**Product**
A bare frame kit for a five-inch freestyle quadcopter flown by live video.

**Who needs it and why**
- Small drone builders fit their own motors, electronics and battery, and sell the finished aircraft.
- They want one affordable frame that takes the common equipment and is cheap to repair.

**Volume and cost**
- 300 kits a year.
- Works cost of at most €40 a kit.

**Must accept**
- Motors of sizes 2004, 2207 and 2306: M2 on a 12 mm circle, M3 on 16 to 19 mm.
- Propellers up to 130 mm across.
- Flight stacks on 20, 25.5 and 30.5 mm hole squares, up to 20 mm tall.
- Boxed video transmitters up to 32.5 × 30.5 × 14.5 mm and 0.4 N, with M2 holes on 20 or 25.5 mm squares, shielded from knocks.
- Cameras 14, 19 or 20 mm wide with M2 side screws, upward tilt set by hand.
- One video antenna or a matched pair, stems 3.0 to 3.5 mm.
- A control antenna with a crosswise whip, at least 12 mm from the video antenna, axis to axis.
- An action camera on a 20 mm M3 square.

**Loads**
- 15 N of thrust from each motor.
- Take-off mass up to 750 g.
- Battery and action camera together weigh 4 N; pull-outs reach 8 g.

**Limits**
- Frame mass at most 165 g, complete.
- At most 220 mm long, 260 mm wide and 45 mm high, without propellers.

**Use and repair**
- Flown outdoors from grass and hard ground; stored in cars at up to 60 °C.
- No antenna part touches flat ground with the tail 5° low.
- Motors are protected against sideways knocks.
- A broken arm comes off without removing the electronics.
- All frame screws take one key.

**Design reasoning**

**What the loads ask for**

Four motors give 60 N. On 750 g (7.4 N) that is the 8 g of the brief. The battery and action camera then press on the frame with 4 × 8 = 32 N, and the transmitter with 0.4 × 8 = 3.2 N. Each arm is a cantilever with 15 N at its end.

**Placing four propellers round a narrow body**

1. *Motors stand on a rectangle of 154 × 184 mm, 240 mm over the diagonal.* A square on the same diagonal has sides of 170 mm. Its 130 mm discs would leave under 1 mm beside the 42 mm wide transmitter bay. The wider track leaves 6 mm there, and 154 − 130 = 24 mm between front and rear discs.

2. *Small guards, no propeller ducts.* Ducts would make the frame wider than 184 + 130 = 314 mm, against 260 allowed. A guard round each motor pad takes sideways knocks instead. Ending at the arm, it would leave the whole motor bare, so its outer wall rises 9 mm higher. That stays about 3 mm under the propeller of a 2004 motor, which sits some 12 mm above the arm.

**Arms that can be replaced**

3. *Four separate, identical arms.* A one-piece base with arms saves screws, but one broken arm scraps it. Here each pair of roots lies between the base plate and a 2 mm clamp, with two M3 screws per arm. Left and right roots butt on the centre line. Two arms lie face down, so one spare fits every corner.

4. *Phenolic laminate, 5 mm thick.* Carbon-epoxy is much stiffer, but the price aim decides for laminate. The arm is free for 82 mm from the clamp's edge to the motor and 12 mm wide at the root.
   - Stress: 15 × 82 / (12 × 5² / 6) = 25 MPa, against roughly 100 MPa in bending.
   - Deflection: 15 × 82³ / (3 × 8,000 × 125) = 2.8 mm, with 8 GPa along the fibres.

   That flexibility is the main price of the choice.

5. *Preload holds the roots.* The arm's heel lies about 9 mm behind its screws, so thrust pulls with 15 × 99 / 9 = 165 N, or about 80 N a screw. At 0.6 N·m an M3 screw gives about 0.6 / (0.2 × 0.003) = 1,000 N.

**A body around the electronics**

6. *Two 3 mm plates, 25 mm apart.* A single plate would leave the boards exposed and the battery without a seat. The transmitter bay sets the height: arm 5, clamp 2, floor 1.6, room 15 and roof 1.45 mm. Four 25 mm standoffs stand at the ends and four of 18 mm on the clamps.

7. *Side bars across the waist.* With the weight taken at the centre, two motors bend the body by 2 × 15 × 77 = 2,310 N·mm. The base plate's weakest waist section, through two stack holes, has 28.2 × 3³ / 12 = 63 mm⁴. Two bars, 4 mm wide and 5 mm deep, add 83 mm⁴. The bars then see 2,310 × 2.5 / 146 = 40 MPa, without counting the top plate.

8. *The top plate carries the battery.* Its weakest section, beside the windows, has 12 mm of material. With 32 N midway between standoffs 62 mm apart, the stress is 32 × 62 / 4 / (12 × 3² / 6) = 28 MPa. Countersunk screws leave a flat seat.

9. *The 25.5 mm stack pattern is turned 45°.* Square to the others, its holes would leave only 0.8 mm of material beside the 30.5 mm pattern.

**Camera, antennas and ground**

10. *Two 2.5 mm camera plates stand 20 mm apart.* Tabs locate them in both main plates and a spacer ties their rear ends. Narrower cameras use spacers.

11. *Printed PETG for guards, transmitter cage and antenna holders.* Moulds don't pay at 300 kits. PLA softens near the 60 °C storage limit; PETG near 80 °C. TPU would fold in a crash, but PETG prints faster and serves the price aim. Being stiff, it needs screw lugs for the transmitter and a relief slot in the antenna jaws.

12. *The frame stands on screw heads, with a 5 mm tail skid.* The control antenna rings hang 2.25 mm above the ground. Under a 3 mm skid the tail heads would be 2 mm up, and the rings would land first. With 5 mm the heads touch first, and the rings clear until the tail is about 10° low. Rings 1 mm lower would keep only 0.16 mm at 5°, which sheet and print tolerances can use up.

**Bought parts and wiring**

- Aluminium standoffs and camera spacer: 3.3 cm³, or 9 g. Steel would add 17 g and bring the frame to 177 g, past the mass limit.
- Black steel M3 screws, all with a 2 mm hexagon, and four M3 broaching nuts.
- Motor leads run along the arms. Two 8 mm holes in the base plate pass wires. Transmitter leads enter the cage from the stack, and antenna leads leave by its rear window.

**Making**

- All flat parts are routed from 2, 2.5, 3 and 5 mm laminate sheet, with rounded inside corners for the cutter.
- Arms and camera plates are turned over for a second chamfer, since they are fitted either way round.
- Guards print on their floors without supports; the cage prints on its roof.
- The control antenna holder prints solid and upside down.

**Assembly**

1. Press the nuts into the clamps and push the guards onto the arms.
2. Stand four screws on their heads through the side bars; lower on the base plate, arms and clamps.
3. Run down the short standoffs, then drive the four screws into the nuts.
4. Fit nose lip, tail skid and long standoffs, then the camera plates and their spacer.
5. Screw the transmitter into the cage. Slide the control antenna holder, video antenna holder and cage down the standoffs.
6. Close with the top plate and its eight screws. Threadlocker goes on every screw.

**Check against the brief**

- Motor patterns: met, by slots for 12 mm and 16 to 19 mm circles.
- Propellers: met, with 6 mm to the body and 24 mm between discs.
- Thrust: arms and side bars are strong enough, at 25 and 40 MPa; the clamps and the base plate round the arm roots are to be tested.
- Battery and action camera at 8 g: met, 28 MPa.
- Flight stacks: met, all three patterns and 25 mm of height.
- Transmitter: size and hole squares met, with 37.5 × 37 × 15 mm of room behind a 32.5 mm window; shielding from knocks to be tested. Load at 8 g: met, the four lugs see 0.8 × 12 / (5.4 × 1.6² / 6) = 4 MPa, against some 45 MPa for PETG.
- Cameras: 14 and 19 mm widths met, with spacers. A 20 mm camera has no side play, so its fit is to be tested, as is each camera's tilt range.
- Action camera: met, two holes complete a 20 mm square with the front standoff screws. The camera plates leave 3 mm under those holes, enough for a plain 2.4 mm nut but not for a locknut.
- Video antennas: sized for one stem or a matched pair; grip to be tested.
- Antenna distance: met, 15.6 mm between the socket and ring axes.
- Tail 5° low: met. The ring axes lie 7.05 mm up and 12.2 mm behind the edge the tail heads tip on, so 7.05 × cos 5° − 12.2 × sin 5° − 4.8 = 1.2 mm is left under the rings.
- Mass: about 160 g against 165 g, of which the guards' raised walls and wider outline take 13 g if printed solid. Thick sheet and the added guard walls called for below can use up the 5 g left, so a kit is to be weighed, and the guards lightened if it is over.
- Size: met, 201 × 237 × 38 mm.
- Storage at 60 °C: to be tested for loss of grip in the printed parts.
- Grass and hard ground: steel screw heads take the ground; swelling of the laminate's routed edges in the wet is to be tested.
- Side knocks: strength to be tested, at arm level and above. The front guards reach 18.8 mm ahead and 26 mm outboard of the motor axis, so a branch across the path meets them 18.8 − 14.5 = 4.3 mm before a 29 mm wide motor. The rear guards face backward: their raised walls reach only about 12 mm ahead, short of the motor's 14.5 mm, and must be carried further round. All four guards' walls stand 9 mm above the arm. The gap under the propeller, 12 − 9 = 3 mm with a 2004 motor, is to be measured on each make.
- Arm change: met, two screws from below and the arm slides out.
- One key: met, 2 mm.
- Cost: not costed; sheet, routing, printing and bought parts must be priced for 300 kits against the €40 before release. Laminate, PETG, identical arms and tool-free processes serve it.

**Weak spots, accepted or open**

- A laminate arm is not expected to survive a hard crash. With about 48 g at its end it rings near √(5,400 / 0.048) / 2π = 53 Hz, which the flight controller's tuning must allow for. Whether it can is open until flown; if not, the arms must be made stiffer.
- A landing with the tail lower than about 10° loads the antenna stalks, which may yield.
- With two unlike video antennas, the thinner stem stays loose. Thick pairs may leave a slight set in the holder.
- Some top plate countersinks have only 0.6 to 0.8 mm of land beside them.
- 2207 and 2306 motors carry the propeller some 18 mm above the arm. A branch under 9 mm thick can then pass over the guard and strike the motor, and one that comes end on can pass beside it. Side protection stays open for these motors: they need a guard with a higher wall that reaches further round.

design.py (build123d, millimetres) builds the pieces and their assembly, and ends with product, the parts list, where each made piece names the folder of its shop programs. Its other words: joins: how the copies of a body hold; joints: a tree, each at 0 in the pose drawn; order: each copy with the way it comes from, and how far; carries: the load of its use; yearly: how many are made in a year; spec: the ratings, loads, sizes and flows of such a product; drives: what moves each axis.

FILE: design.py
"""Five-inch freestyle quadcopter frame kit, H layout, with its seven printed parts.

The nose points to -x. The kit is sold bare: motors, boards, camera, radios and battery are the buyer's.
"""
import math

from build123d import *


# ---- Sheet thicknesses and levels
BASE_T, TOP_T, ARM_T, BAR_T = 3.0, 3.0, 5.0, 5.0
CAMERA_T, LIP_T, CLAMP_T = 2.5, 3.0, 2.0
SKID_T = BAR_T  # so deep that its screw heads land before the antenna rings, which can't fold away in PETG
EDGE = 0.4  # chamfer round a plate's upper face; arms and camera plates, which are fitted either way round, have it on both
CORNER, TIP = 0.9, 0.6  # smallest inside and outside corner of a routed plate, but for sharper outside ones in the top plate's windows
LONG_POST = 25.0
SHORT_POST = LONG_POST - ARM_T - CLAMP_T  # stands on the arm clamp, so the top plate lies level
BUTTON_D, BUTTON_H, BUTTON_RIM, BUTTON_CROWN_D, BUTTON_R = 5.7, 1.65, 0.25, 2.6, 3.2  # ISO 7380 M3 head
Z_BAR = BUTTON_H  # the frame stands on the heads of its arm and tail screws
Z_BASE = Z_BAR + BAR_T
Z_LIP, Z_SKID = Z_BASE - LIP_T, Z_BASE - SKID_T
Z_ARM = Z_BASE + BASE_T
Z_CLAMP = Z_ARM + ARM_T
Z_DECK = Z_CLAMP + CLAMP_T
Z_TOP = Z_ARM + LONG_POST

# ---- Fasteners
M3, M3_PITCH, M3_POINT = 3.0, 0.5, 0.35
KEY_AF, KEY_DEPTH = 2.0, 1.1
M2_HOLE, M3_HOLE = 2.2, 3.2
ROOT_HOLE = 3.1  # a close fit on the arm screws, in every layer
LEAD_IN = 0.3  # chamfer at the mouth of a bore
SUNK_D, SUNK_HEAD_D, SUNK_H = 6.0, 5.7, 1.7  # DIN 7991 M3: the countersink, and the head that lies flush in it
NUT_D, NUT_H = 5.6, 1.5  # M3 broaching nut for laminate
NUT_HOLE, NUT_KNURL_D, NUT_ROOT_D, NUT_SHANK_H, NUT_TEETH = 4.2, 4.7, 4.1, 1.5, 18  # its knurl cuts splines into the clamp
ARM_SCREW, REAR_NUT_SCREW = 20, 16  # the shorter ones end within their nuts, below the video cage's floor
END_SCREW, TOP_SCREW, BRACE_SCREW = 16, 8, 8  # lengths
CUT_PLAY = 0.3  # between routed edges that only face each other
PINCH = 0.05  # camera plates and printed parts stand so much over the standoffs, and the top plate clamps them

# ---- Plan, as (x, y) on the right-hand side
MOTOR = (77.0, 92.0)  # 154 x 184: 240 over the diagonal
ARM_ANGLE = 60.0
ROOT_OUTER, ROOT_INNER = (26.5, 18.5), (35.5, 10.0)  # the two screws of each arm
NOSE_POST, TAIL_POST = (-73.0, 16.3), (86.5, 10.0)
FRONT_POST, REAR_POST = (-ROOT_INNER[0], ROOT_INNER[1]), ROOT_OUTER

# Outlines are corners (x, y, radius); a HALF runs from the centre line along the right-hand side and back to it.

# ---- Arm: its origin is the motor axis, +x points to the tip
PAD_HALF = [(-14, 5.3, 6), (-7.5, 11, 2.5), (-4.5, 10.3, 3), (-1.3, 8.3, 2), (1.8, 8.3, 2), (5, 10.3, 3), (8.7, 11, 2.5),
            (11.5, 9, 3), (20, 6.6, 22), (27, 0, 1)]
# The root, in the frame's plan: a knock drives each screw toward 3 mm of laminate and more, and left and right butt on the centre line
ROOT_BACK = 40.7
ARM_ROOT = [(31.5, 25.5, 2), (20.2, 20.1, 2), (23, 15, 6), (30.3, 6, 2), (35, 3.5, 2), (35, 0, TIP), (39.3, 0, TIP), (39.3, 5, 2),
            (ROOT_BACK, 8.5, 2), (ROOT_BACK, 17.3, 3)]
MOTOR_BORE = 7.5
MOTOR_M2_PCD, MOTOR_M3_PCD = 12.0, (16.0, 19.0)  # 2004 motors; 2207 and 2306 motors
TIP_WINDOW_HALF = [(9.6, 0, 1), (12.5, 3.4, 1), (19, 1.8, 1), (20, 0, 1)]

# ---- Motor guard
GUARD_FLOOR, GUARD_H, GUARD_BACK = 2.0, 6.6, -12.0
GUARD_RISE, MOTOR_ROOM = 9.0, 32.0  # the outer wall ends so far above the arm, under the propeller, and clears motors up to 29 across
GUARD_PLAY, GUARD_GRIP = 0.15, 0.05  # a side: the wall clears the pad, and its ribs press on it
GUARD_RIBS, GUARD_RIB_W = (-10.0, 16.0), 1.2
GUARD_RAMP, GUARD_RAMP_ANGLE = 2.0, 8.0  # the ribs taper away toward the rim, so that a thumb pushes the guard on
GUARD_HEAD_ROOM = BUTTON_D + 0.5  # the two inner motor screws bear on the arm itself, the outer two on the guard's floor
GUARD_HALF = [(GUARD_BACK, 7, 0), (-13, 8.8, 0.5), (-8, 12.8, 2), (-4, 12, 4), (-1, 10.2, 2), (1.5, 10.2, 2), (6, 18, 2),
              (22, 9, 22), (31, 0, 2.5)]

# ---- Base plate
BASE_NOSE = [(-86.5, 0, 8), (-85.3, 6.5, 2), (-88.5, 10, 1.2), (-87.5, 13, 3), (-81, 19, 10), (-71.7, 20, 3)]
BASE_TAIL = [(81.5, 13.8, 1.5), (89.3, 13.5, 1.5), (90.5, 8.5, 1.5), (87.5, 4.5, 3), (87.5, 0, 0)]
BASE_WAIST = [(2.5, 21.2, 2.2), (3.8, 16.3, 1.5), (10, 16.3, 2), (12.5, 18.4, 2), (19, 19, 6), (25, 23.3, 4), (31, 24.2, 2)]
BASE_HALF = [*BASE_NOSE, (-68.2, 15.6, 2), (-40, 17, 5), *[(-x, y, r) for x, y, r in reversed(BASE_WAIST)], *BASE_WAIST,
             (40.5, 16.5, 2), (44, 18.3, 2), (47.5, 18.3, 2), (52, 12, 3), (69, 11.5, 3), (74.3, 18.2, 2), (78.3, 18.2, 2), *BASE_TAIL]
STACK_SQUARES = [(20.0, M2_HOLE, 0), (25.5, M2_HOLE, 45), (30.5, M3_HOLE, 0)]  # flight stack: side, hole, turn
VIDEO_X = 61.0
VIDEO_SQUARES = [(16.0, M2_HOLE, 0), (20.0, M2_HOLE, 0), (30.5, M3_HOLE, 0)]  # video transmitter, when the cage is not fitted
WIRE_HOLE_X, WIRE_HOLE_D = 30.5, 8.0
BASE_WINDOWS = [  # each has its twin on the left
    [(-83, 1.4), (-82, 5), (-74.5, 9.5), (-71.3, 9.7), (-72.5, 1.4)],
    [(-70, 1.7), (-66, 11.6), (-53, 11.8), (-58.5, 1.7)],
    [(-55, 1.7), (-49, 10.7), (-44.5, 7.5), (-42.5, 1.7)],
    [(45, 1.4), (49, 5.4), (56, 5.4), (57.5, 7.3), (64.5, 7.3), (64.5, 4.5), (62.5, 1.4)],  # under the cage, in part
]
BASE_TAIL_WINDOW_HALF = [(65.5, 0, 1), (68, 3.8, 2), (72, 6, 2), (80.5, 6, 1.5), (80.5, 0, 0)]

# ---- Under the base plate
LIP_PROUD = 1.2  # the lip meets the ground before the base plate does
NOSE_LIP_HALF = [*[(x - LIP_PROUD, y, r) for x, y, r in BASE_NOSE[:-1]], BASE_NOSE[-1],
                 (-67.7, 15.5, 1.5), (-70, 12, 1.5), (-75, 11.5, 3), (-83, 6, 3), (-83.5, 0, 0)]  # inner edge
TAIL_SKID_HALF = [(83.5, 0, 0), (83.5, 4.5, 3), (82, 8, 2), (82.3, 13.8, 0.8), *BASE_TAIL[1:]]  # front edge
BAR_OUT, BAR_IN = 28.5, 24.5
# One end of a side bar; its foot takes both screws of the arm
BAR_END = [(19.3, BAR_OUT, 2), (24.7, 23, 3), (29, 21.7, 3), (39.5, 12, 3), (39.5, 6.3, 3), (32, 6.3, 3), (18.5, 13, 1.5),
           (21.3, 20.3, 1.5), (17.3, BAR_IN, 1.5)]

# ---- Arm clamp, over each pair of roots; a broaching nut wants 4.4 from its axis to any edge
CLAMP_HALF = [(31, 0, 0), (31, 3.5, 2), (20.4, 19.3, 1.5), (23, 21.8, 1.5), (29.7, 25, 1.2), (38, 19, 3), (ROOT_BACK, 8, 2), (36, 4.3, 2), (36, 0, 0)]

# ---- Top plate
TOP_HALF = [(-73, 0, 10), (-75.5, 7.3, 5), (-82, 9.7, 0.8), (-82, 13, 1.5), (-76, 20.6, 4), (-71, 20.6, 4), (-65, 15.3, 2),
            (-41.3, 15.3, 1.5), (-39.5, 16.5, 1), (-32, 15.7, 2), (-29, 13.4, 2), (19.5, 13.4, 3), (24, 23.5, 2.5), (30, 22, 4),
            (35.3, 13.8, 2), (68.7, 9.8, 4), (76, 15.2, 1.5), (90.7, 13.9, 2.5), (90.7, 5.8, 2.5), (84.3, 5.8, 2), (81, 0, 4)]
TOP_WINDOW_HALVES = [
    [(-24, 0, 1), (-19, 7.4, 1), (-12.3, 7.4, CORNER), (-17.5, 0, 0.5)],
    [(-10.5, 0, 1), (-5.5, 7.4, 1), (0.9, 7.4, CORNER), (-2, 3.5, 0.3), (11.6, 3.5, CORNER), (9, 0, 0.5)],
    [(24, 0, 1), (29, 7.2, 1), (38, 6.6, CORNER), (33.4, 0, 0.5)],
    [(39, 0, 1), (43.2, 6, 1), (66.5, 4.2, CORNER), (66.5, 0, 0)],
]
ACTION_CAMERA_HOLE = (FRONT_POST[0] - 20, FRONT_POST[1])  # 20 x 20 with the front standoffs
SMA_X, SMA_D = 74.5, 6.5  # SMA bulkhead socket, when the cage is not fitted
TIE_HOLES = [(74, 6.5), (76.5, 10)]

# ---- Camera plates: x as in the frame, y is the height over the base plate
CAMERA_BAY = 20.0  # takes 20 mm cameras, and 19 and 14 mm ones on spacers
CAMERA_Y = (CAMERA_BAY + CAMERA_T) / 2
CAMERA_H = LONG_POST + PINCH  # to the shoulders under the top plate
TOP_TABS = [(-72.5, 6.0), (-43.5, 4.0)]  # middle, length
FOOT_TAB = (-81.0, 4.0)
TAB_PLAY, TAB_RELIEF = 0.05, 0.3  # a slot is so much larger than its tab, and the cutter runs so far past its corners
SHEET_PLAY = 0.15  # and so much wider again on its outer side, for thick sheet; the brace holds the plates to the inner sides
FOOT_GRIP = 0.04  # the foot's slot is so much shorter than its tab: pushed in, a plate stands by itself
NOSE_STEP = TOP_HALF[2][0] - CUT_PLAY  # the nose rises in front of the top plate's fork
ROOT_RELIEF = (2.4, 1.7)  # run and depth of the notch beside a tab, which lets it seat down to its root
CAMERA_REAR = [(-75, 0, TIP), (-75, 6, 8), (-72.5, 14.2, 2.5), (-63, 15.5, 10), (-52.5, 15.5, 2), (-50, 12.8, 3), (-44.5, 12.8, 3), (-39.3, 21.5, 2)]
STRAP_NOTCH = [(-47.5, 22, 1.5), (-63.5, 22, 1.2), (-64, CAMERA_H, TIP)]
CAMERA_NOSE = [(NOSE_STEP, 28.4, TIP), (-90, 24, 12), (-92.5, 15.8, TIP), (-83.5, 10.3, 3), (-83.5, 4.5, 2), (-87.5, 2.7, 1.5), (-87.5, 0, TIP)]
CAMERA_HOLES = [(-85.5, 15.3), (-81, 13.8), (-81, 10.8)]  # M2 pivot screws; 19 and 20 mm cameras tilt in the middle one
CAMERA_SLOT, CAMERA_SLOT_TRAVEL = (-79, 17), 4.0  # for a 14 mm camera, or a larger one's second screw
BRACE_AT = (-47.5, 17.0)

# ---- Standoffs: bought, tapped M3 right through
POST_D, POST_WAIST_AF, POST_END, POST_CHAMFER = 6.0, 4.5, 6.0, 0.3  # round ends, and a hexagon between them for the spanner
BRACE_D, BRACE_CHAMFER = 6.0, 0.2

# ---- Printed parts on the standoffs
SLEEVE_D, SLEEVE_BORE = 8.8, POST_D + 0.3
SLEEVE_FLATS, SLEEVE_FLAT_H, SLEEVE_RAMP = POST_D - 0.1, 3.0, 0.8  # two flats in a bore spring it oval on the standoff
CAGE_FRONT, CAGE_BACK, CAGE_HALF_W, CAGE_WALL, CAGE_R = 31.5, 74.0, 21.0, 2.5, 4.0
CAGE_H = SHORT_POST + PINCH
CAGE_FLOOR, CAGE_ROOM = 1.6, 15.0  # takes transmitters up to 32.5 x 30.5 x 14.5 (DJI O3), which go in by the rear window
CAGE_ROOF = CAGE_H - CAGE_FLOOR - CAGE_ROOM
# Four lugs with M2 holes on the 20 and 25.5 squares carry the transmitter, since PETG can't hug it as TPU does
CAGE_UNIT_X, CAGE_SQUARES, CAGE_LUG_W = 54.5, (20.0, 25.5), 5.4
CAGE_SILL, CAGE_RAIL, CAGE_POST = 3.6, 4.0, 6.0
CAGE_MOUTH, CAGE_REAR_WINDOW = 30.0, 32.5
CAGE_RIB_X, CAGE_RIB_W = 51.0, 4.0
CAGE_BRIDGE_X, CAGE_DECK_X, CAGE_STEP_X = 29.0, 66.5, 79.0
CAGE_EYE_H, CAGE_DECK_T, CAGE_NECK = 5.0, 2.4, 6.0
CAGE_DECK_HALF = [(CAGE_DECK_X, 0, 0), (CAGE_DECK_X, CAGE_HALF_W, 0), (CAGE_BACK - CAGE_R, CAGE_HALF_W, 0), (88, 14, 0), (86.5, 9, 0),
                  (CAGE_BACK, 9, 3), (CAGE_BACK, 0, 0)]
RX_T, RX_BAR_W = 3.0, 4.0
RX_RING = (13.5, -2.6)  # so high that it clears the ground by 1.2 with the tail 5 degrees low
RX_RING_D, RX_RING_BORE = 9.6, 4.5  # takes the whips of a 915 MHz or 2.4 GHz T antenna
RX_ROOT_W, RX_TIP_W = 5.0, 2.8  # a stalk tapers from its eye's axis to the far side of its ring
RX_STALK = [(3.4, 0, 0), (5, 0, 1), (9.7, -1.1, 0), (15, 1.9, 0), (5.4, RX_T, 4), (3.4, RX_T, 0)]  # (x, z) from the eye's foot
MOUNT_H = LONG_POST + PINCH - RX_T - CAGE_ROOF
MOUNT_WEB_T, MOUNT_WEB_Z = 3.0, (6.4, 16.4)
TUBE_D, TUBE_BORE, TUBE_SLIT = 6.8, 3.7, 1.2  # an antenna's stem goes in the bore, and its lead through the slit
JAW_SLIT = 0.6  # parts each socket into two sprung jaws, from the web's middle to the mouth
JAW_RELIEF = (5.0, 0.8)  # a slot across the slit's root lets the web flex between the jaws, since PETG can't stretch as TPU does
# Both sockets share the two jaws, so their lips stand about equally far behind the web: they grip one stem of 3.0 to 3.5, or a like pair
JAW_LIPS = [(10.0, 2.65), (11.0, 2.75)]  # level and raked: place along the socket, gap
JAW_LAND, JAW_RAMP = 0.6, 1.2
SLIT_REACH, SLIT_MOUTH = 3.5, 3.6
SLIT_FLAT = 0.4  # under the level socket, so that the slit's lips begin two beads wide
GUSSET_AT, GUSSET_R = (6.3, 0, 13.6), 1.2  # fills the crotch between the sockets
TUBES = [(10.0, 0.0, 16.3), (12.0, 45.0, 12.5)]  # height at the web, rise in degrees, length


def both(point):
    """A point of the right-hand side and its twin on the left."""
    return [(point[0], side * point[1]) for side in (1, -1)]


def whole(half):
    """The corners of an outline that is symmetric about the x axis."""
    corners = half + [(x, -y, r) for x, y, r in reversed(half) if y]
    return [(x, y, r) for x, y, r in corners if y or r]


def outline(corners):
    """A sketch through the corners (x, y, radius)."""
    with BuildSketch() as sketch:
        with BuildLine():
            FilletPolyline(*[corner[:2] for corner in corners], radius=[corner[2] for corner in corners], close=True)
        make_face()
    return sketch.sketch


def grown(corners, amount):
    """The same sketch, larger all round."""
    with BuildSketch() as sketch:
        add(outline(corners))
        offset(amount=amount)
    return sketch.sketch


def on_arm(x, y):
    """A point of the frame's plan, as the rear right arm has it."""
    point = Vector(x - MOTOR[0], y - MOTOR[1]).rotate(Axis.Z, -ARM_ANGLE)
    return point.X, point.Y


def square_holes(x, side, turn):
    """The four holes of a square mounting pattern on the centre line."""
    corners = [Vector(side / 2, side / 2).rotate(Axis.Z, turn + 90 * k) for k in range(4)]
    return [(x + corner.X, corner.Y) for corner in corners]


def upper_rim(part):
    """The edges round a blank's upper face."""
    return part.edges().group_by(Axis.Z)[-1]


def lower_rim(part):
    return part.edges().group_by(Axis.Z)[0]


def motor_holes():
    """The bore for the shaft's clip and four slots: M2 on a 12 circle, M3 on 16 to 19."""
    near, far = MOTOR_M3_PCD
    with BuildSketch() as sketch:
        Circle(MOTOR_BORE / 2)
        with PolarLocations((near + far) / 4, 4, start_angle=45):
            SlotCenterToCenter((far - near) / 2, M3_HOLE)
        with PolarLocations((MOTOR_M2_PCD + near) / 4, 4, start_angle=45):
            SlotCenterToCenter((near - MOTOR_M2_PCD) / 2, M2_HOLE)
    return sketch.sketch


def tab_slots(x, long):
    """The slots for one tab of both camera plates, with relieved corners."""
    wide = CAMERA_T + TAB_PLAY + SHEET_PLAY
    with BuildSketch() as sketch:
        with Locations(*both((x, CAMERA_Y + SHEET_PLAY / 2))):
            Rectangle(long - 2 * CORNER, wide)
            with GridLocations(long - 2 * CORNER, 0, 2, 1):
                SlotOverall(wide + 2 * TAB_RELIEF, 2 * CORNER, rotation=90)
    return sketch.sketch


ROOT_HOLES = [(end * x, y) for end in (1, -1) for hole in (ROOT_OUTER, ROOT_INNER) for x, y in both(hole)]
TOP_POSTS = [spot for post in (NOSE_POST, FRONT_POST, REAR_POST, TAIL_POST) for spot in both(post)]
END_POSTS = both(NOSE_POST) + both(TAIL_POST)
ARM_OUTLINE = [*[(*on_arm(x, y), r) for x, y, r in reversed(ARM_ROOT)], *whole(PAD_HALF)]


def make_arm():
    with BuildPart() as arm:
        extrude(outline(ARM_OUTLINE), ARM_T)
        chamfer(upper_rim(arm) + lower_rim(arm), EDGE)
        extrude(motor_holes(), ARM_T, mode=Mode.SUBTRACT)
        extrude(outline(whole(TIP_WINDOW_HALF)), ARM_T, mode=Mode.SUBTRACT)
        with Locations(on_arm(*ROOT_OUTER), on_arm(*ROOT_INNER)), Locations(Plane.XY.offset(ARM_T), -Plane.XY):
            CounterSinkHole(ROOT_HOLE / 2, ROOT_HOLE / 2 + LEAD_IN, counter_sink_angle=90)
    return arm.part


def make_base_plate():
    with BuildPart() as plate:
        extrude(outline(whole(BASE_HALF)), BASE_T)
        chamfer(upper_rim(plate), EDGE)
        for window in BASE_WINDOWS:
            for side in (1, -1):
                extrude(outline([(x, side * y, CORNER) for x, y in window]), BASE_T, mode=Mode.SUBTRACT)
        extrude(outline(whole(BASE_TAIL_WINDOW_HALF)), BASE_T, mode=Mode.SUBTRACT)
        extrude(tab_slots(FOOT_TAB[0], FOOT_TAB[1] - FOOT_GRIP), BASE_T, mode=Mode.SUBTRACT)
        with Locations(*ROOT_HOLES):
            Hole(ROOT_HOLE / 2)
        with Locations(*END_POSTS):
            Hole(M3_HOLE / 2)
        with GridLocations(2 * WIRE_HOLE_X, 0, 2, 1):
            Hole(WIRE_HOLE_D / 2)
        for x, squares in ((0, STACK_SQUARES), (VIDEO_X, VIDEO_SQUARES)):
            for side, hole, turn in squares:
                with Locations(*square_holes(x, side, turn)):
                    Hole(hole / 2)
    return plate.part


def make_top_plate():
    with BuildPart() as plate:
        extrude(outline(whole(TOP_HALF)), TOP_T)
        chamfer(upper_rim(plate), EDGE)
        for window in TOP_WINDOW_HALVES:
            extrude(outline(whole(window)), TOP_T, mode=Mode.SUBTRACT)
        for x, length in TOP_TABS:
            extrude(tab_slots(x, length + TAB_PLAY), TOP_T, mode=Mode.SUBTRACT)
        with Locations(*[(x, y, TOP_T) for x, y in TOP_POSTS + both(ACTION_CAMERA_HOLE)]):
            CounterSinkHole(M3_HOLE / 2, SUNK_D / 2, counter_sink_angle=90)
        with Locations((SMA_X, 0)):
            Hole(SMA_D / 2)
        with Locations(*[spot for hole in TIE_HOLES for spot in both(hole)]):
            Hole(M2_HOLE / 2)
    return plate.part


def make_side_bar():
    with BuildPart() as bar:
        extrude(outline(BAR_END + [(-x, y, r) for x, y, r in reversed(BAR_END)]), BAR_T)
        chamfer(upper_rim(bar), EDGE)
        with Locations(*[(x, y) for x, y in ROOT_HOLES if y > 0]):
            Hole(ROOT_HOLE / 2)
    return bar.part


def skid(half, thickness, post):
    """A doubler under one end of the base plate, on the screws of two standoffs."""
    with BuildPart() as plate:
        extrude(outline(whole(half)), thickness)
        chamfer(upper_rim(plate), EDGE)
        with Locations(*both(post)):
            Hole(M3_HOLE / 2)
    return plate.part


def make_nose_lip():
    return skid(NOSE_LIP_HALF, LIP_T, NOSE_POST)


def make_tail_skid():
    return skid(TAIL_SKID_HALF, SKID_T, TAIL_POST)


def clamp(nut_at, post_at):
    """The plate over two arm roots: press nuts on one pair of screws, standoffs on the other."""
    with BuildPart() as plate:
        extrude(outline(whole(CLAMP_HALF)), CLAMP_T)
        chamfer(upper_rim(plate), EDGE)
        with Locations(*[(x, y, CLAMP_T) for x, y in both(nut_at)]):
            CounterSinkHole(NUT_HOLE / 2, NUT_HOLE / 2 + LEAD_IN, counter_sink_angle=90)
        with Locations(*both(post_at)):
            Hole(ROOT_HOLE / 2)
    return plate.part


def make_front_clamp():
    return clamp(ROOT_OUTER, ROOT_INNER)


def make_rear_clamp():
    return clamp(ROOT_INNER, ROOT_OUTER)


def tab(x, length, root, tip):
    """The corners of a tab on the camera plate and of the notches beside it, from back to front; root and tip are heights."""
    run, depth = ROOT_RELIEF
    flank = [(length / 2 + run, root, TIP), (length / 2, root - math.copysign(depth, tip - root), CORNER), (length / 2, tip, TIP)]
    return [(x + u, y, r) for u, y, r in flank] + [(x - u, y, r) for u, y, r in reversed(flank)]


def make_camera_plate():
    front_tab, rear_tab = (tab(x, length, CAMERA_H, LONG_POST + TOP_T) for x, length in TOP_TABS)
    foot = tab(*FOOT_TAB, 0, CUT_PLAY - BASE_T)[::-1]
    nose_notch = [(NOSE_STEP + ROOT_RELIEF[0], CAMERA_H, TIP), (NOSE_STEP, CAMERA_H - ROOT_RELIEF[1], CORNER)]
    with BuildPart() as plate:
        extrude(outline(foot + CAMERA_REAR + rear_tab[1:-1] + STRAP_NOTCH + front_tab + nose_notch + CAMERA_NOSE), CAMERA_T)
        chamfer(upper_rim(plate) + lower_rim(plate), EDGE)
        with BuildSketch():
            with Locations(CAMERA_SLOT):
                SlotCenterToCenter(CAMERA_SLOT_TRAVEL, M2_HOLE)
        extrude(amount=CAMERA_T, mode=Mode.SUBTRACT)
        with Locations(*CAMERA_HOLES):
            Hole(M2_HOLE / 2)
        with Locations(BRACE_AT):
            Hole(M3_HOLE / 2)
    return plate.part


def standoff(length):
    """An aluminium pillar with round ends and a hexagon waist."""
    with BuildPart() as post:
        with Locations(Plane.XY, -Plane.XY.offset(length)):
            Cylinder(POST_D / 2, POST_END + POST_CHAMFER, align=(Align.CENTER, Align.CENTER, Align.MIN))
        chamfer(post.edges().filter_by(GeomType.CIRCLE), POST_CHAMFER)
        with BuildSketch():
            RegularPolygon(POST_WAIST_AF / 2, 6, major_radius=False)
        extrude(amount=length)
        with Locations(Plane.XY.offset(length), -Plane.XY):
            CounterSinkHole(M3 / 2, M3 / 2 + LEAD_IN, counter_sink_angle=90)
    return post.part


def make_long_standoff():
    return standoff(LONG_POST)


def make_short_standoff():
    return standoff(SHORT_POST)


def make_camera_brace():
    """A round aluminium spacer."""
    with BuildPart() as brace:
        Cylinder(BRACE_D / 2, CAMERA_BAY, align=(Align.CENTER, Align.CENTER, Align.MIN))
        chamfer(brace.edges().filter_by(GeomType.CIRCLE), BRACE_CHAMFER)
        with Locations(Plane.XY.offset(CAMERA_BAY), -Plane.XY):
            CounterSinkHole(M3 / 2, M3 / 2 + LEAD_IN, counter_sink_angle=90)
    return brace.part


def make_motor_guard():
    with BuildPart() as guard:
        extrude(outline(whole(GUARD_HALF)), GUARD_H)
        chamfer(lower_rim(guard), EDGE)
        with BuildSketch(Plane.XY.offset(GUARD_FLOOR)):
            add(grown(ARM_OUTLINE, GUARD_PLAY))
            with Locations(*[(x, 0) for x in GUARD_RIBS]):
                Rectangle(GUARD_RIB_W, guard.part.bounding_box().size.Y, mode=Mode.SUBTRACT)
            add(grown(ARM_OUTLINE, -GUARD_GRIP))
        extrude(amount=GUARD_H, mode=Mode.SUBTRACT)
        with BuildSketch(Plane.XY.offset(GUARD_H - GUARD_RAMP)):
            add(grown(ARM_OUTLINE, -GUARD_GRIP))
        extrude(amount=GUARD_RAMP, taper=-GUARD_RAMP_ANGLE, mode=Mode.SUBTRACT)
        with BuildSketch(Plane.XY.offset(GUARD_H)):  # the outer wall, clear of the motor and of the arm's way in
            add(outline(whole(GUARD_HALF)))
            Circle(MOTOR_ROOM / 2, mode=Mode.SUBTRACT)
            add(grown(ARM_OUTLINE, 2 * GUARD_PLAY), mode=Mode.SUBTRACT)
        extrude(amount=GUARD_FLOOR + ARM_T + GUARD_RISE - GUARD_H)
        with BuildSketch():
            add(motor_holes())
            with PolarLocations((MOTOR_M2_PCD + MOTOR_M3_PCD[1]) / 4, 2, start_angle=135, angular_range=180):
                SlotCenterToCenter((MOTOR_M3_PCD[1] - MOTOR_M2_PCD) / 2, GUARD_HEAD_ROOM)
        extrude(amount=GUARD_FLOOR, mode=Mode.SUBTRACT)
    return guard.part


def sleeve_bores(spots, bottom, top, flats=True):
    """Bores that are pushed down the standoffs, with a lead-in at the lower end and ramps onto the flats above it."""
    wall, flat = SLEEVE_BORE / 2, SLEEVE_FLATS / 2
    with BuildPart() as bore:
        Cylinder(wall, top - bottom, align=(Align.CENTER, Align.CENTER, Align.MIN))
        if flats:
            with BuildSketch(Plane.XZ):
                Polygon((wall, LEAD_IN), (wall, SLEEVE_FLAT_H), (flat, SLEEVE_FLAT_H), (flat, LEAD_IN + SLEEVE_RAMP), align=None)
                mirror(about=Plane.YZ)
            extrude(amount=wall, both=True, mode=Mode.SUBTRACT)
        Cone(wall + LEAD_IN, wall, LEAD_IN, align=(Align.CENTER, Align.CENTER, Align.MIN))
    return [Location((x, y, bottom)) * bore.part for x, y in spots]


def make_video_cage():
    """Slides down the rear and tail standoffs, and rests on the rear clamp and the antenna holder; z = 0 is its floor."""
    high, ceiling, inner = CAGE_H, CAGE_H - CAGE_ROOF, CAGE_HALF_W - CAGE_WALL
    front, back = CAGE_FRONT + CAGE_WALL, CAGE_BACK - CAGE_WALL
    rib = (CAGE_RIB_X - CAGE_RIB_W / 2, CAGE_RIB_X + CAGE_RIB_W / 2)
    eye = SLEEVE_D / 2
    openings = [  # x from, x to, width, z from, z to
        (front, back, 2 * inner, CAGE_FLOOR, ceiling),  # the room for the transmitter
        (front, CAGE_BACK - CAGE_POST, 2 * CAGE_HALF_W, CAGE_SILL, high - CAGE_RAIL),  # sides
        (CAGE_FRONT, front, CAGE_MOUTH, 0, ceiling),  # mouth, for the leads from the flight stack
        (back, CAGE_STEP_X, CAGE_REAR_WINDOW, CAGE_FLOOR, ceiling),  # the way in, between the deck's flanks
        (CAGE_STEP_X, TAIL_POST[0] + SLEEVE_D, 2 * CAGE_HALF_W, CAGE_FLOOR, ceiling),  # and under its eyes
        (front, rib[0], 2 * inner, 0, high),  # floor and roof, before the ribs
        (rib[1], back, 2 * inner, 0, CAGE_FLOOR),
        (rib[1], CAGE_DECK_X, 2 * inner, ceiling, high),
    ]
    with BuildPart() as cage:
        extrude(outline(whole([(CAGE_FRONT, CAGE_HALF_W, 1), (CAGE_BACK, CAGE_HALF_W, CAGE_R)])), high)
        with BuildSketch(Plane.XY.offset(high)):
            add(outline(whole(CAGE_DECK_HALF)))
            with Locations(*both(TAIL_POST)):
                Circle(eye)
        extrude(amount=-CAGE_DECK_T)
        with BuildSketch(Plane.XY.offset(high)):
            with Locations(*both(REAR_POST)):
                Circle(eye)
            with Locations(*both((REAR_POST[0], CAGE_HALF_W - CAGE_NECK / 2))):
                Rectangle(front - REAR_POST[0], CAGE_NECK, align=(Align.MIN, Align.CENTER))
        extrude(amount=-CAGE_EYE_H)
        with Locations((CAGE_BRIDGE_X, 0, high)):
            Box(front - CAGE_BRIDGE_X, 2 * inner, CAGE_ROOF, align=(Align.MIN, Align.CENTER, Align.MAX))
        for x0, x1, width, z0, z1 in openings:
            with Locations((x0, 0, z0)):
                Box(x1 - x0, width, z1 - z0, align=(Align.MIN, Align.CENTER, Align.MIN), mode=Mode.SUBTRACT)
        with BuildSketch():
            for near, far in zip(square_holes(CAGE_UNIT_X, CAGE_SQUARES[0], 0), square_holes(CAGE_UNIT_X, 2 * inner, 0)):
                SlotCenterPoint(far, near, CAGE_LUG_W)
            with Locations((front, 0)):
                Rectangle(back - front, 2 * inner, align=(Align.MIN, Align.CENTER), mode=Mode.INTERSECT)
            with Locations(*[spot for side in CAGE_SQUARES for spot in square_holes(CAGE_UNIT_X, side, 0)]):
                Circle(M2_HOLE / 2, mode=Mode.SUBTRACT)
        extrude(amount=CAGE_FLOOR)
        add(sleeve_bores(both(REAR_POST), high - CAGE_EYE_H, high), mode=Mode.SUBTRACT)
        add(sleeve_bores(both(TAIL_POST), ceiling, high, flats=False), mode=Mode.SUBTRACT)
    return cage.part


def make_video_antenna_holder():
    """Two sleeves and a web with a level and a raked socket; the origin lies between the sleeves' feet."""
    sleeves = both((0, TAIL_POST[1]))
    (level_z, _, level_length), (raked_z, _, _) = TUBES
    sockets = [(Plane((0, 0, z), x_dir=(0, 1, 0), z_dir=Vector(1, 0, 0).rotate(Axis.Y, -rise)), length) for z, rise, length in TUBES]
    with BuildPart() as holder:
        with BuildSketch():
            with Locations(*sleeves):
                Circle(SLEEVE_D / 2)
        extrude(amount=MOUNT_H)
        with Locations((0, 0, MOUNT_WEB_Z[0])):
            Box(MOUNT_WEB_T, 2 * TAIL_POST[1], MOUNT_WEB_Z[1] - MOUNT_WEB_Z[0], align=(Align.CENTER, Align.CENTER, Align.MIN))
        for plane, length in sockets:
            with BuildSketch(plane):
                Circle(TUBE_D / 2)
            extrude(amount=length)
        with Locations((MOUNT_WEB_T / 2, 0, level_z - TUBE_D / 2 + SLIT_FLAT)):
            Box(level_length, TUBE_D, TUBE_D, align=(Align.MIN, Align.CENTER, Align.MAX), mode=Mode.SUBTRACT)
        with Locations(Location(GUSSET_AT, (90, 0, 0))):
            Cylinder(GUSSET_R, TUBE_BORE)
        for plane, length in sockets:
            with BuildSketch(plane):
                Circle(TUBE_BORE / 2)
            extrude(amount=length, both=True, mode=Mode.SUBTRACT)
        for (plane, _), (along, gap) in zip(sockets, JAW_LIPS):
            with BuildSketch(plane * Location((0, 0, along), (90, 0, 0))):
                Polygon(*both((gap / 2, JAW_LAND / 2)), *reversed(both((TUBE_BORE / 2, JAW_LAND / 2 + JAW_RAMP))), align=None)
                mirror(about=Plane.YZ)
            extrude(amount=TUBE_BORE / 2, both=True)
        Box(level_length, JAW_SLIT, LONG_POST, align=(Align.MIN, Align.CENTER, Align.MIN), mode=Mode.SUBTRACT)
        with BuildSketch(Plane.XY.offset(raked_z)):
            with Locations((JAW_RELIEF[1] / 2, 0)):
                SlotOverall(*JAW_RELIEF, rotation=90)
        extrude(amount=MOUNT_H - raked_z, mode=Mode.SUBTRACT)
        with BuildSketch(Plane.XZ):  # under the level socket, and up into the raked one
            Polygon((-TUBE_D, 0), (level_length, 0), (level_length, level_z), (SLIT_REACH, level_z), (SLIT_REACH, raked_z + SLIT_REACH), (-TUBE_D, level_z), align=None)
        extrude(amount=TUBE_SLIT / 2, both=True, mode=Mode.SUBTRACT)
        with BuildSketch(Plane.YZ.offset(MOUNT_WEB_T / 2)):
            with Locations((0, MOUNT_WEB_Z[0])):
                Trapezoid(SLIT_MOUTH, SLIT_MOUTH / 3, 45, align=(Align.CENTER, Align.MIN))
        extrude(amount=-MOUNT_WEB_T, mode=Mode.SUBTRACT)
        add(sleeve_bores(sleeves, 0, MOUNT_H), mode=Mode.SUBTRACT)
    return holder.part


def make_control_antenna_holder():
    """Two eyes on a bar, each with a stalk that ends in a ring; the origin lies between the eyes' feet."""
    eyes = both((0, TAIL_POST[1]))
    reach = math.ceil(RX_RING[0] + RX_RING_D / 2)
    with BuildPart() as holder:
        with BuildSketch(*[Plane.XZ.offset(y) for _, y in eyes]):
            add(outline(RX_STALK))
            with Locations(RX_RING):
                Circle(RX_RING_D / 2)
                Circle(RX_RING_BORE / 2, mode=Mode.SUBTRACT)
        extrude(amount=RX_ROOT_W / 2, both=True)
        with BuildSketch():
            with Locations(*eyes):
                Polygon(*both((0, RX_ROOT_W / 2)), *reversed(both((reach, RX_TIP_W / 2))), align=None)
        extrude(amount=reach, both=True, mode=Mode.INTERSECT)
        with BuildSketch():
            Rectangle(RX_BAR_W, 2 * TAIL_POST[1])
            with Locations(*eyes):
                Circle(SLEEVE_D / 2)
        extrude(amount=RX_T)
        add(sleeve_bores(eyes, 0, RX_T), mode=Mode.SUBTRACT)
    return holder.part


def shank(length):
    """The end of an M3 screw as (radius, z)."""
    return [(0, -length), (M3 / 2 - M3_POINT, -length), (M3 / 2, M3_POINT - length)]


def make_button_screw(length):
    """ISO 7380 M3."""
    rim, crown = (BUTTON_D / 2, BUTTON_RIM), (BUTTON_CROWN_D / 2, BUTTON_H)
    with BuildPart() as screw:
        with BuildSketch(Plane.XZ):
            with BuildLine():
                Polyline(crown, (0, BUTTON_H), *shank(length), (M3 / 2, 0), (BUTTON_D / 2, 0), rim)
                RadiusArc(rim, crown, -BUTTON_R)
            make_face()
        revolve(axis=Axis.Z)
        with BuildSketch(Plane.XY.offset(BUTTON_H)):
            RegularPolygon(KEY_AF / 2, 6, major_radius=False)
        extrude(amount=-KEY_DEPTH, mode=Mode.SUBTRACT)
    return screw.part


def make_top_screw():
    """DIN 7991 M3; the origin is the middle of the head's top."""
    cone = [(d / 2, (d - SUNK_D) / 2) for d in (M3, SUNK_HEAD_D)]
    with BuildPart() as screw:
        with BuildSketch(Plane.XZ):
            Polygon((0, 0), *shank(TOP_SCREW), *cone, (SUNK_HEAD_D / 2, 0), align=None)
        revolve(axis=Axis.Z)
        with BuildSketch():
            RegularPolygon(KEY_AF / 2, 6, major_radius=False)
        extrude(amount=-KEY_DEPTH, mode=Mode.SUBTRACT)
    return screw.part


def make_press_nut():
    with BuildPart() as nut:
        Cylinder(NUT_D / 2, NUT_H, align=(Align.CENTER, Align.CENTER, Align.MIN))
        with BuildSketch():
            Polygon(*[Vector((NUT_KNURL_D, NUT_ROOT_D)[k % 2] / 2, 0).rotate(Axis.Z, 180 * k / NUT_TEETH) for k in range(2 * NUT_TEETH)], align=None)
        extrude(amount=-NUT_SHANK_H)
        Hole(M3 / 2)
    return nut.part


def arm_place(end, side, z, flip=False):
    """Where an arm's motor axis stands; the four arms are alike, and two of them lie face down."""
    turn = math.degrees(math.atan2(side * math.sin(math.radians(ARM_ANGLE)), end * math.cos(math.radians(ARM_ANGLE))))
    place = Location((end * MOTOR[0], side * MOTOR[1], z), (0, 0, turn))
    return place * Location((0, 0, ARM_T), (180, 0, 0)) if flip else place


QUARTERS = [(-1, -1), (-1, 1), (1, 1), (1, -1)]  # front left, front right, rear right, rear left
FRONT_NUTS, REAR_NUTS = both((-ROOT_OUTER[0], ROOT_OUTER[1])), both(ROOT_INNER)
MIDDLE_POSTS = both(FRONT_POST) + both(REAR_POST)

if __name__ == "__main__":
    arm, guard, side_bar, camera_plate = make_arm(), make_motor_guard(), make_side_bar(), make_camera_plate()
    long_standoff, short_standoff, press_nut, top_screw = make_long_standoff(), make_short_standoff(), make_press_nut(), make_top_screw()
    arm_screw, rear_nut_screw = make_button_screw(ARM_SCREW), make_button_screw(REAR_NUT_SCREW)
    end_screw, brace_screw = make_button_screw(END_SCREW), make_button_screw(BRACE_SCREW)
    brace_x, brace_z = BRACE_AT[0], Z_ARM + BRACE_AT[1]
    assembly = Compound(children=[
        Location((0, 0, Z_BASE)) * make_base_plate(),  # Base plate-1
        *[arm_place(end, side, Z_ARM, flip=end != side) * arm for end, side in QUARTERS],  # Arm
        *[arm_place(end, side, Z_ARM - GUARD_FLOOR) * guard for end, side in QUARTERS],  # Motor guard
        *[Location((0, 0, Z_BAR), (0, 0, turn)) * side_bar for turn in (0, 180)],  # Side bar
        Location((0, 0, Z_LIP)) * make_nose_lip(),  # Nose lip-1
        Location((0, 0, Z_SKID)) * make_tail_skid(),  # Tail skid-1
        Location((0, 0, Z_CLAMP), (0, 0, 180)) * make_front_clamp(),  # Front clamp-1
        Location((0, 0, Z_CLAMP)) * make_rear_clamp(),  # Rear clamp-1
        *[Location((x, y, Z_DECK)) * press_nut for x, y in FRONT_NUTS + REAR_NUTS],  # Press nut
        *[Location((x, y, Z_BAR), (180, 0, 0)) * arm_screw for x, y in FRONT_NUTS + MIDDLE_POSTS],  # Arm screw
        *[Location((x, y, Z_BAR), (180, 0, 0)) * rear_nut_screw for x, y in REAR_NUTS],  # Rear nut screw
        *[Location((x, y, Z_LIP if x < 0 else Z_SKID), (180, 0, 0)) * end_screw for x, y in END_POSTS],  # End screw
        *[Location((x, y, Z_ARM)) * long_standoff for x, y in END_POSTS],  # Long standoff
        *[Location((x, y, Z_DECK)) * short_standoff for x, y in MIDDLE_POSTS],  # Short standoff
        *[Location((0, side * CAMERA_Y + CAMERA_T / 2, Z_ARM), (90, 0, 0)) * camera_plate for side in (1, -1)],  # Camera plate
        Location((brace_x, CAMERA_BAY / 2, brace_z), (90, 0, 0)) * make_camera_brace(),  # Camera brace-1
        *[Location((brace_x, side * (CAMERA_BAY / 2 + CAMERA_T), brace_z), (-90 * side, 0, 0)) * brace_screw for side in (1, -1)],  # Brace screw
        Location((TAIL_POST[0], 0, Z_ARM)) * make_control_antenna_holder(),  # Control antenna holder-1
        Location((TAIL_POST[0], 0, Z_ARM + RX_T)) * make_video_antenna_holder(),  # Video antenna holder-1
        Location((0, 0, Z_DECK)) * make_video_cage(),  # Video cage-1
        Location((0, 0, Z_TOP)) * make_top_plate(),  # Top plate-1
        *[Location((x, y, Z_TOP + TOP_T)) * top_screw for x, y in TOP_POSTS],  # Top screw
    ])

CARBON = {"material": "phenolic laminate", "finish": "#2b2b2d plastic"}
PRINTED = {"material": "PETG", "finish": "#ff7f14 plastic"}
MADE = {
    **dict.fromkeys(["Base plate", "Top plate", "Arm", "Side bar", "Nose lip", "Tail skid", "Front clamp", "Rear clamp", "Camera plate"], CARBON),
    **dict.fromkeys(["Motor guard", "Video cage", "Video antenna holder", "Control antenna holder"], PRINTED),
}
UP, DOWN, RIGHT, LEFT = [0, 0, 1], [0, 0, -1], [0, 1, 0], [0, -1, 0]


def tapped(bottom, top):
    return [{"male": False, "d": M3, "pitch": M3_PITCH, "from": [0, 0, bottom], "to": [0, 0, top]}]


def pillar(kind, length, d):
    return {"bought": f"aluminium {kind} M3 x {length:g}, threaded, outside {d:g}", "material": "aluminium 6061-T6", "finish": "black anodised",
            "threads": tapped(0, length)}


def copies(piece, first, last):
    return [f"{piece}-{k}" for k in range(first, last + 1)]


def put(names, way, travel):
    return {"put": names, "from": way, "travel": travel}


THRUST = 15  # newtons from a 2207 motor on six cells at full throttle
PAYLOAD, PULL_OUT = 4, 8  # newtons that a six-cell battery and an action camera weigh; g at full throttle
TRANSMITTER = 0.4  # newtons that a boxed video transmitter weighs
CLAMP_NUTS = {"Front clamp-1": copies("Press nut", 1, 2), "Rear clamp-1": copies("Press nut", 3, 4)}

product = {
    "name": "Five-inch FPV quadcopter frame",
    "yearly": 300,
    "pieces": {
        **{name: {"folder": name.lower().replace(" ", "_"), **kind} for name, kind in MADE.items()},
        "Arm screw": {"bought": f"ISO7380 M3x{ARM_SCREW}", "finish": "blackened steel"},
        "Rear nut screw": {"bought": f"ISO7380 M3x{REAR_NUT_SCREW}", "finish": "blackened steel"},
        "End screw": {"bought": f"ISO7380 M3x{END_SCREW}", "finish": "blackened steel"},
        "Brace screw": {"bought": f"ISO7380 M3x{BRACE_SCREW}", "finish": "blackened steel"},
        "Top screw": {"bought": f"DIN 7991 countersunk socket screw M3 x {TOP_SCREW}", "material": "bolt steel 23MnB4", "finish": "blackened steel",
                      "threads": [{"male": True, "d": M3, "pitch": M3_PITCH, "from": [0, 0, -SUNK_H], "to": [0, 0, -TOP_SCREW]}]},
        "Press nut": {"bought": f"broaching nut M3 for laminate, KF2-M3, knurled shank {NUT_KNURL_D:g} for a {NUT_HOLE:g} hole",
                      "material": "free-cutting steel 11SMnPb30", "finish": "zinc steel", "threads": tapped(-NUT_SHANK_H, NUT_H)},
        "Long standoff": pillar("hexagon-waist standoff", LONG_POST, POST_D),
        "Short standoff": pillar("hexagon-waist standoff", SHORT_POST, POST_D),
        "Camera brace": pillar("round spacer", CAMERA_BAY, BRACE_D),
    },
    "joints": [],  # nothing on the frame turns or slides in use
    "drives": [],  # sold without motors, boards or wiring
    "joins": [
        # Every screw goes in with medium threadlocker, at 0.6 N m
        *[[nut, plate, "press"] for plate, nuts in CLAMP_NUTS.items() for nut in nuts],
        # The ribs keep a guard on until the buyer's two outer motor screws clamp its floor to the arm
        *[[f"Motor guard-{k}", f"Arm-{k}", "press"] for k in (1, 2, 3, 4)],
        *[[plate, "Base plate-1", "press"] for plate in copies("Camera plate", 1, 2)],
        *[[holder, post, "press"] for holder in ("Control antenna holder-1", "Video antenna holder-1") for post in copies("Long standoff", 3, 4)],
        *[["Video cage-1", post, "press"] for post in copies("Short standoff", 3, 4)],
    ],
    "order": [
        *[{"group": plate[:-2], "steps": [{"put": [plate]}, put(nuts, UP, 5)]} for plate, nuts in CLAMP_NUTS.items()],
        *[{"group": f"arm {k}", "steps": [{"put": [f"Arm-{k}"]}, put([f"Motor guard-{k}"], DOWN, 20)]} for k in (1, 2, 3, 4)],
        {"put": copies("Side bar", 1, 2)},
        put(copies("Arm screw", 3, 6), DOWN, 25),  # they stand on their heads, as pilots for every layer
        put(["Base plate-1"], UP, 20),
        *[put([f"@arm {k}"], UP, 15) for k in (1, 2, 3, 4)],  # each hangs on its screw and butts its twin
        put(["@Front clamp"], UP, 10), put(["@Rear clamp"], UP, 10),
        put(copies("Short standoff", 1, 4), UP, 10),
        put(copies("Arm screw", 1, 2) + copies("Rear nut screw", 1, 2), DOWN, 25),  # into the press nuts
        put(["Nose lip-1"], DOWN, 10), put(copies("End screw", 1, 2), DOWN, 20), put(copies("Long standoff", 1, 2), UP, 15),
        put(["Tail skid-1"], DOWN, 10), put(copies("End screw", 3, 4), DOWN, 20), put(copies("Long standoff", 3, 4), UP, 15),
        put(copies("Camera plate", 1, 2), UP, 35),  # the base plate's slots hold and clock them
        put(["Camera brace-1"], UP, 20), put(["Brace screw-1"], RIGHT, 12), put(["Brace screw-2"], LEFT, 12),
        put(["Control antenna holder-1"], UP, 35),
        put(["Video antenna holder-1"], UP, 30),
        put(["Video cage-1"], UP, 25),
        put(["Top plate-1"], UP, 10),
        put(copies("Top screw", 1, 8), UP, 12),
    ],
    "carries": [{"on": ["Top plate-1"], "newtons": PAYLOAD * PULL_OUT}, {"on": ["Video cage-1"], "newtons": TRANSMITTER * PULL_OUT}],
    "spec": {
        "grams": 160,
        "size": [201, 237, 38],
        "mates": [["Arm-1", f"PCD {MOTOR_M3_PCD[0]:g}"], *[["Base plate-1", f"holes {side:g}"] for side, _, _ in STACK_SQUARES],
                  *[["Video cage-1", f"holes {side:g}"] for side in CAGE_SQUARES]],
        "loads": [{"on": f"Arm-{k}", "newtons": THRUST, "way": UP, "at": [end * MOTOR[0], side * MOTOR[1], Z_CLAMP]}
                  for k, (end, side) in enumerate(QUARTERS, 1)],
    },
}
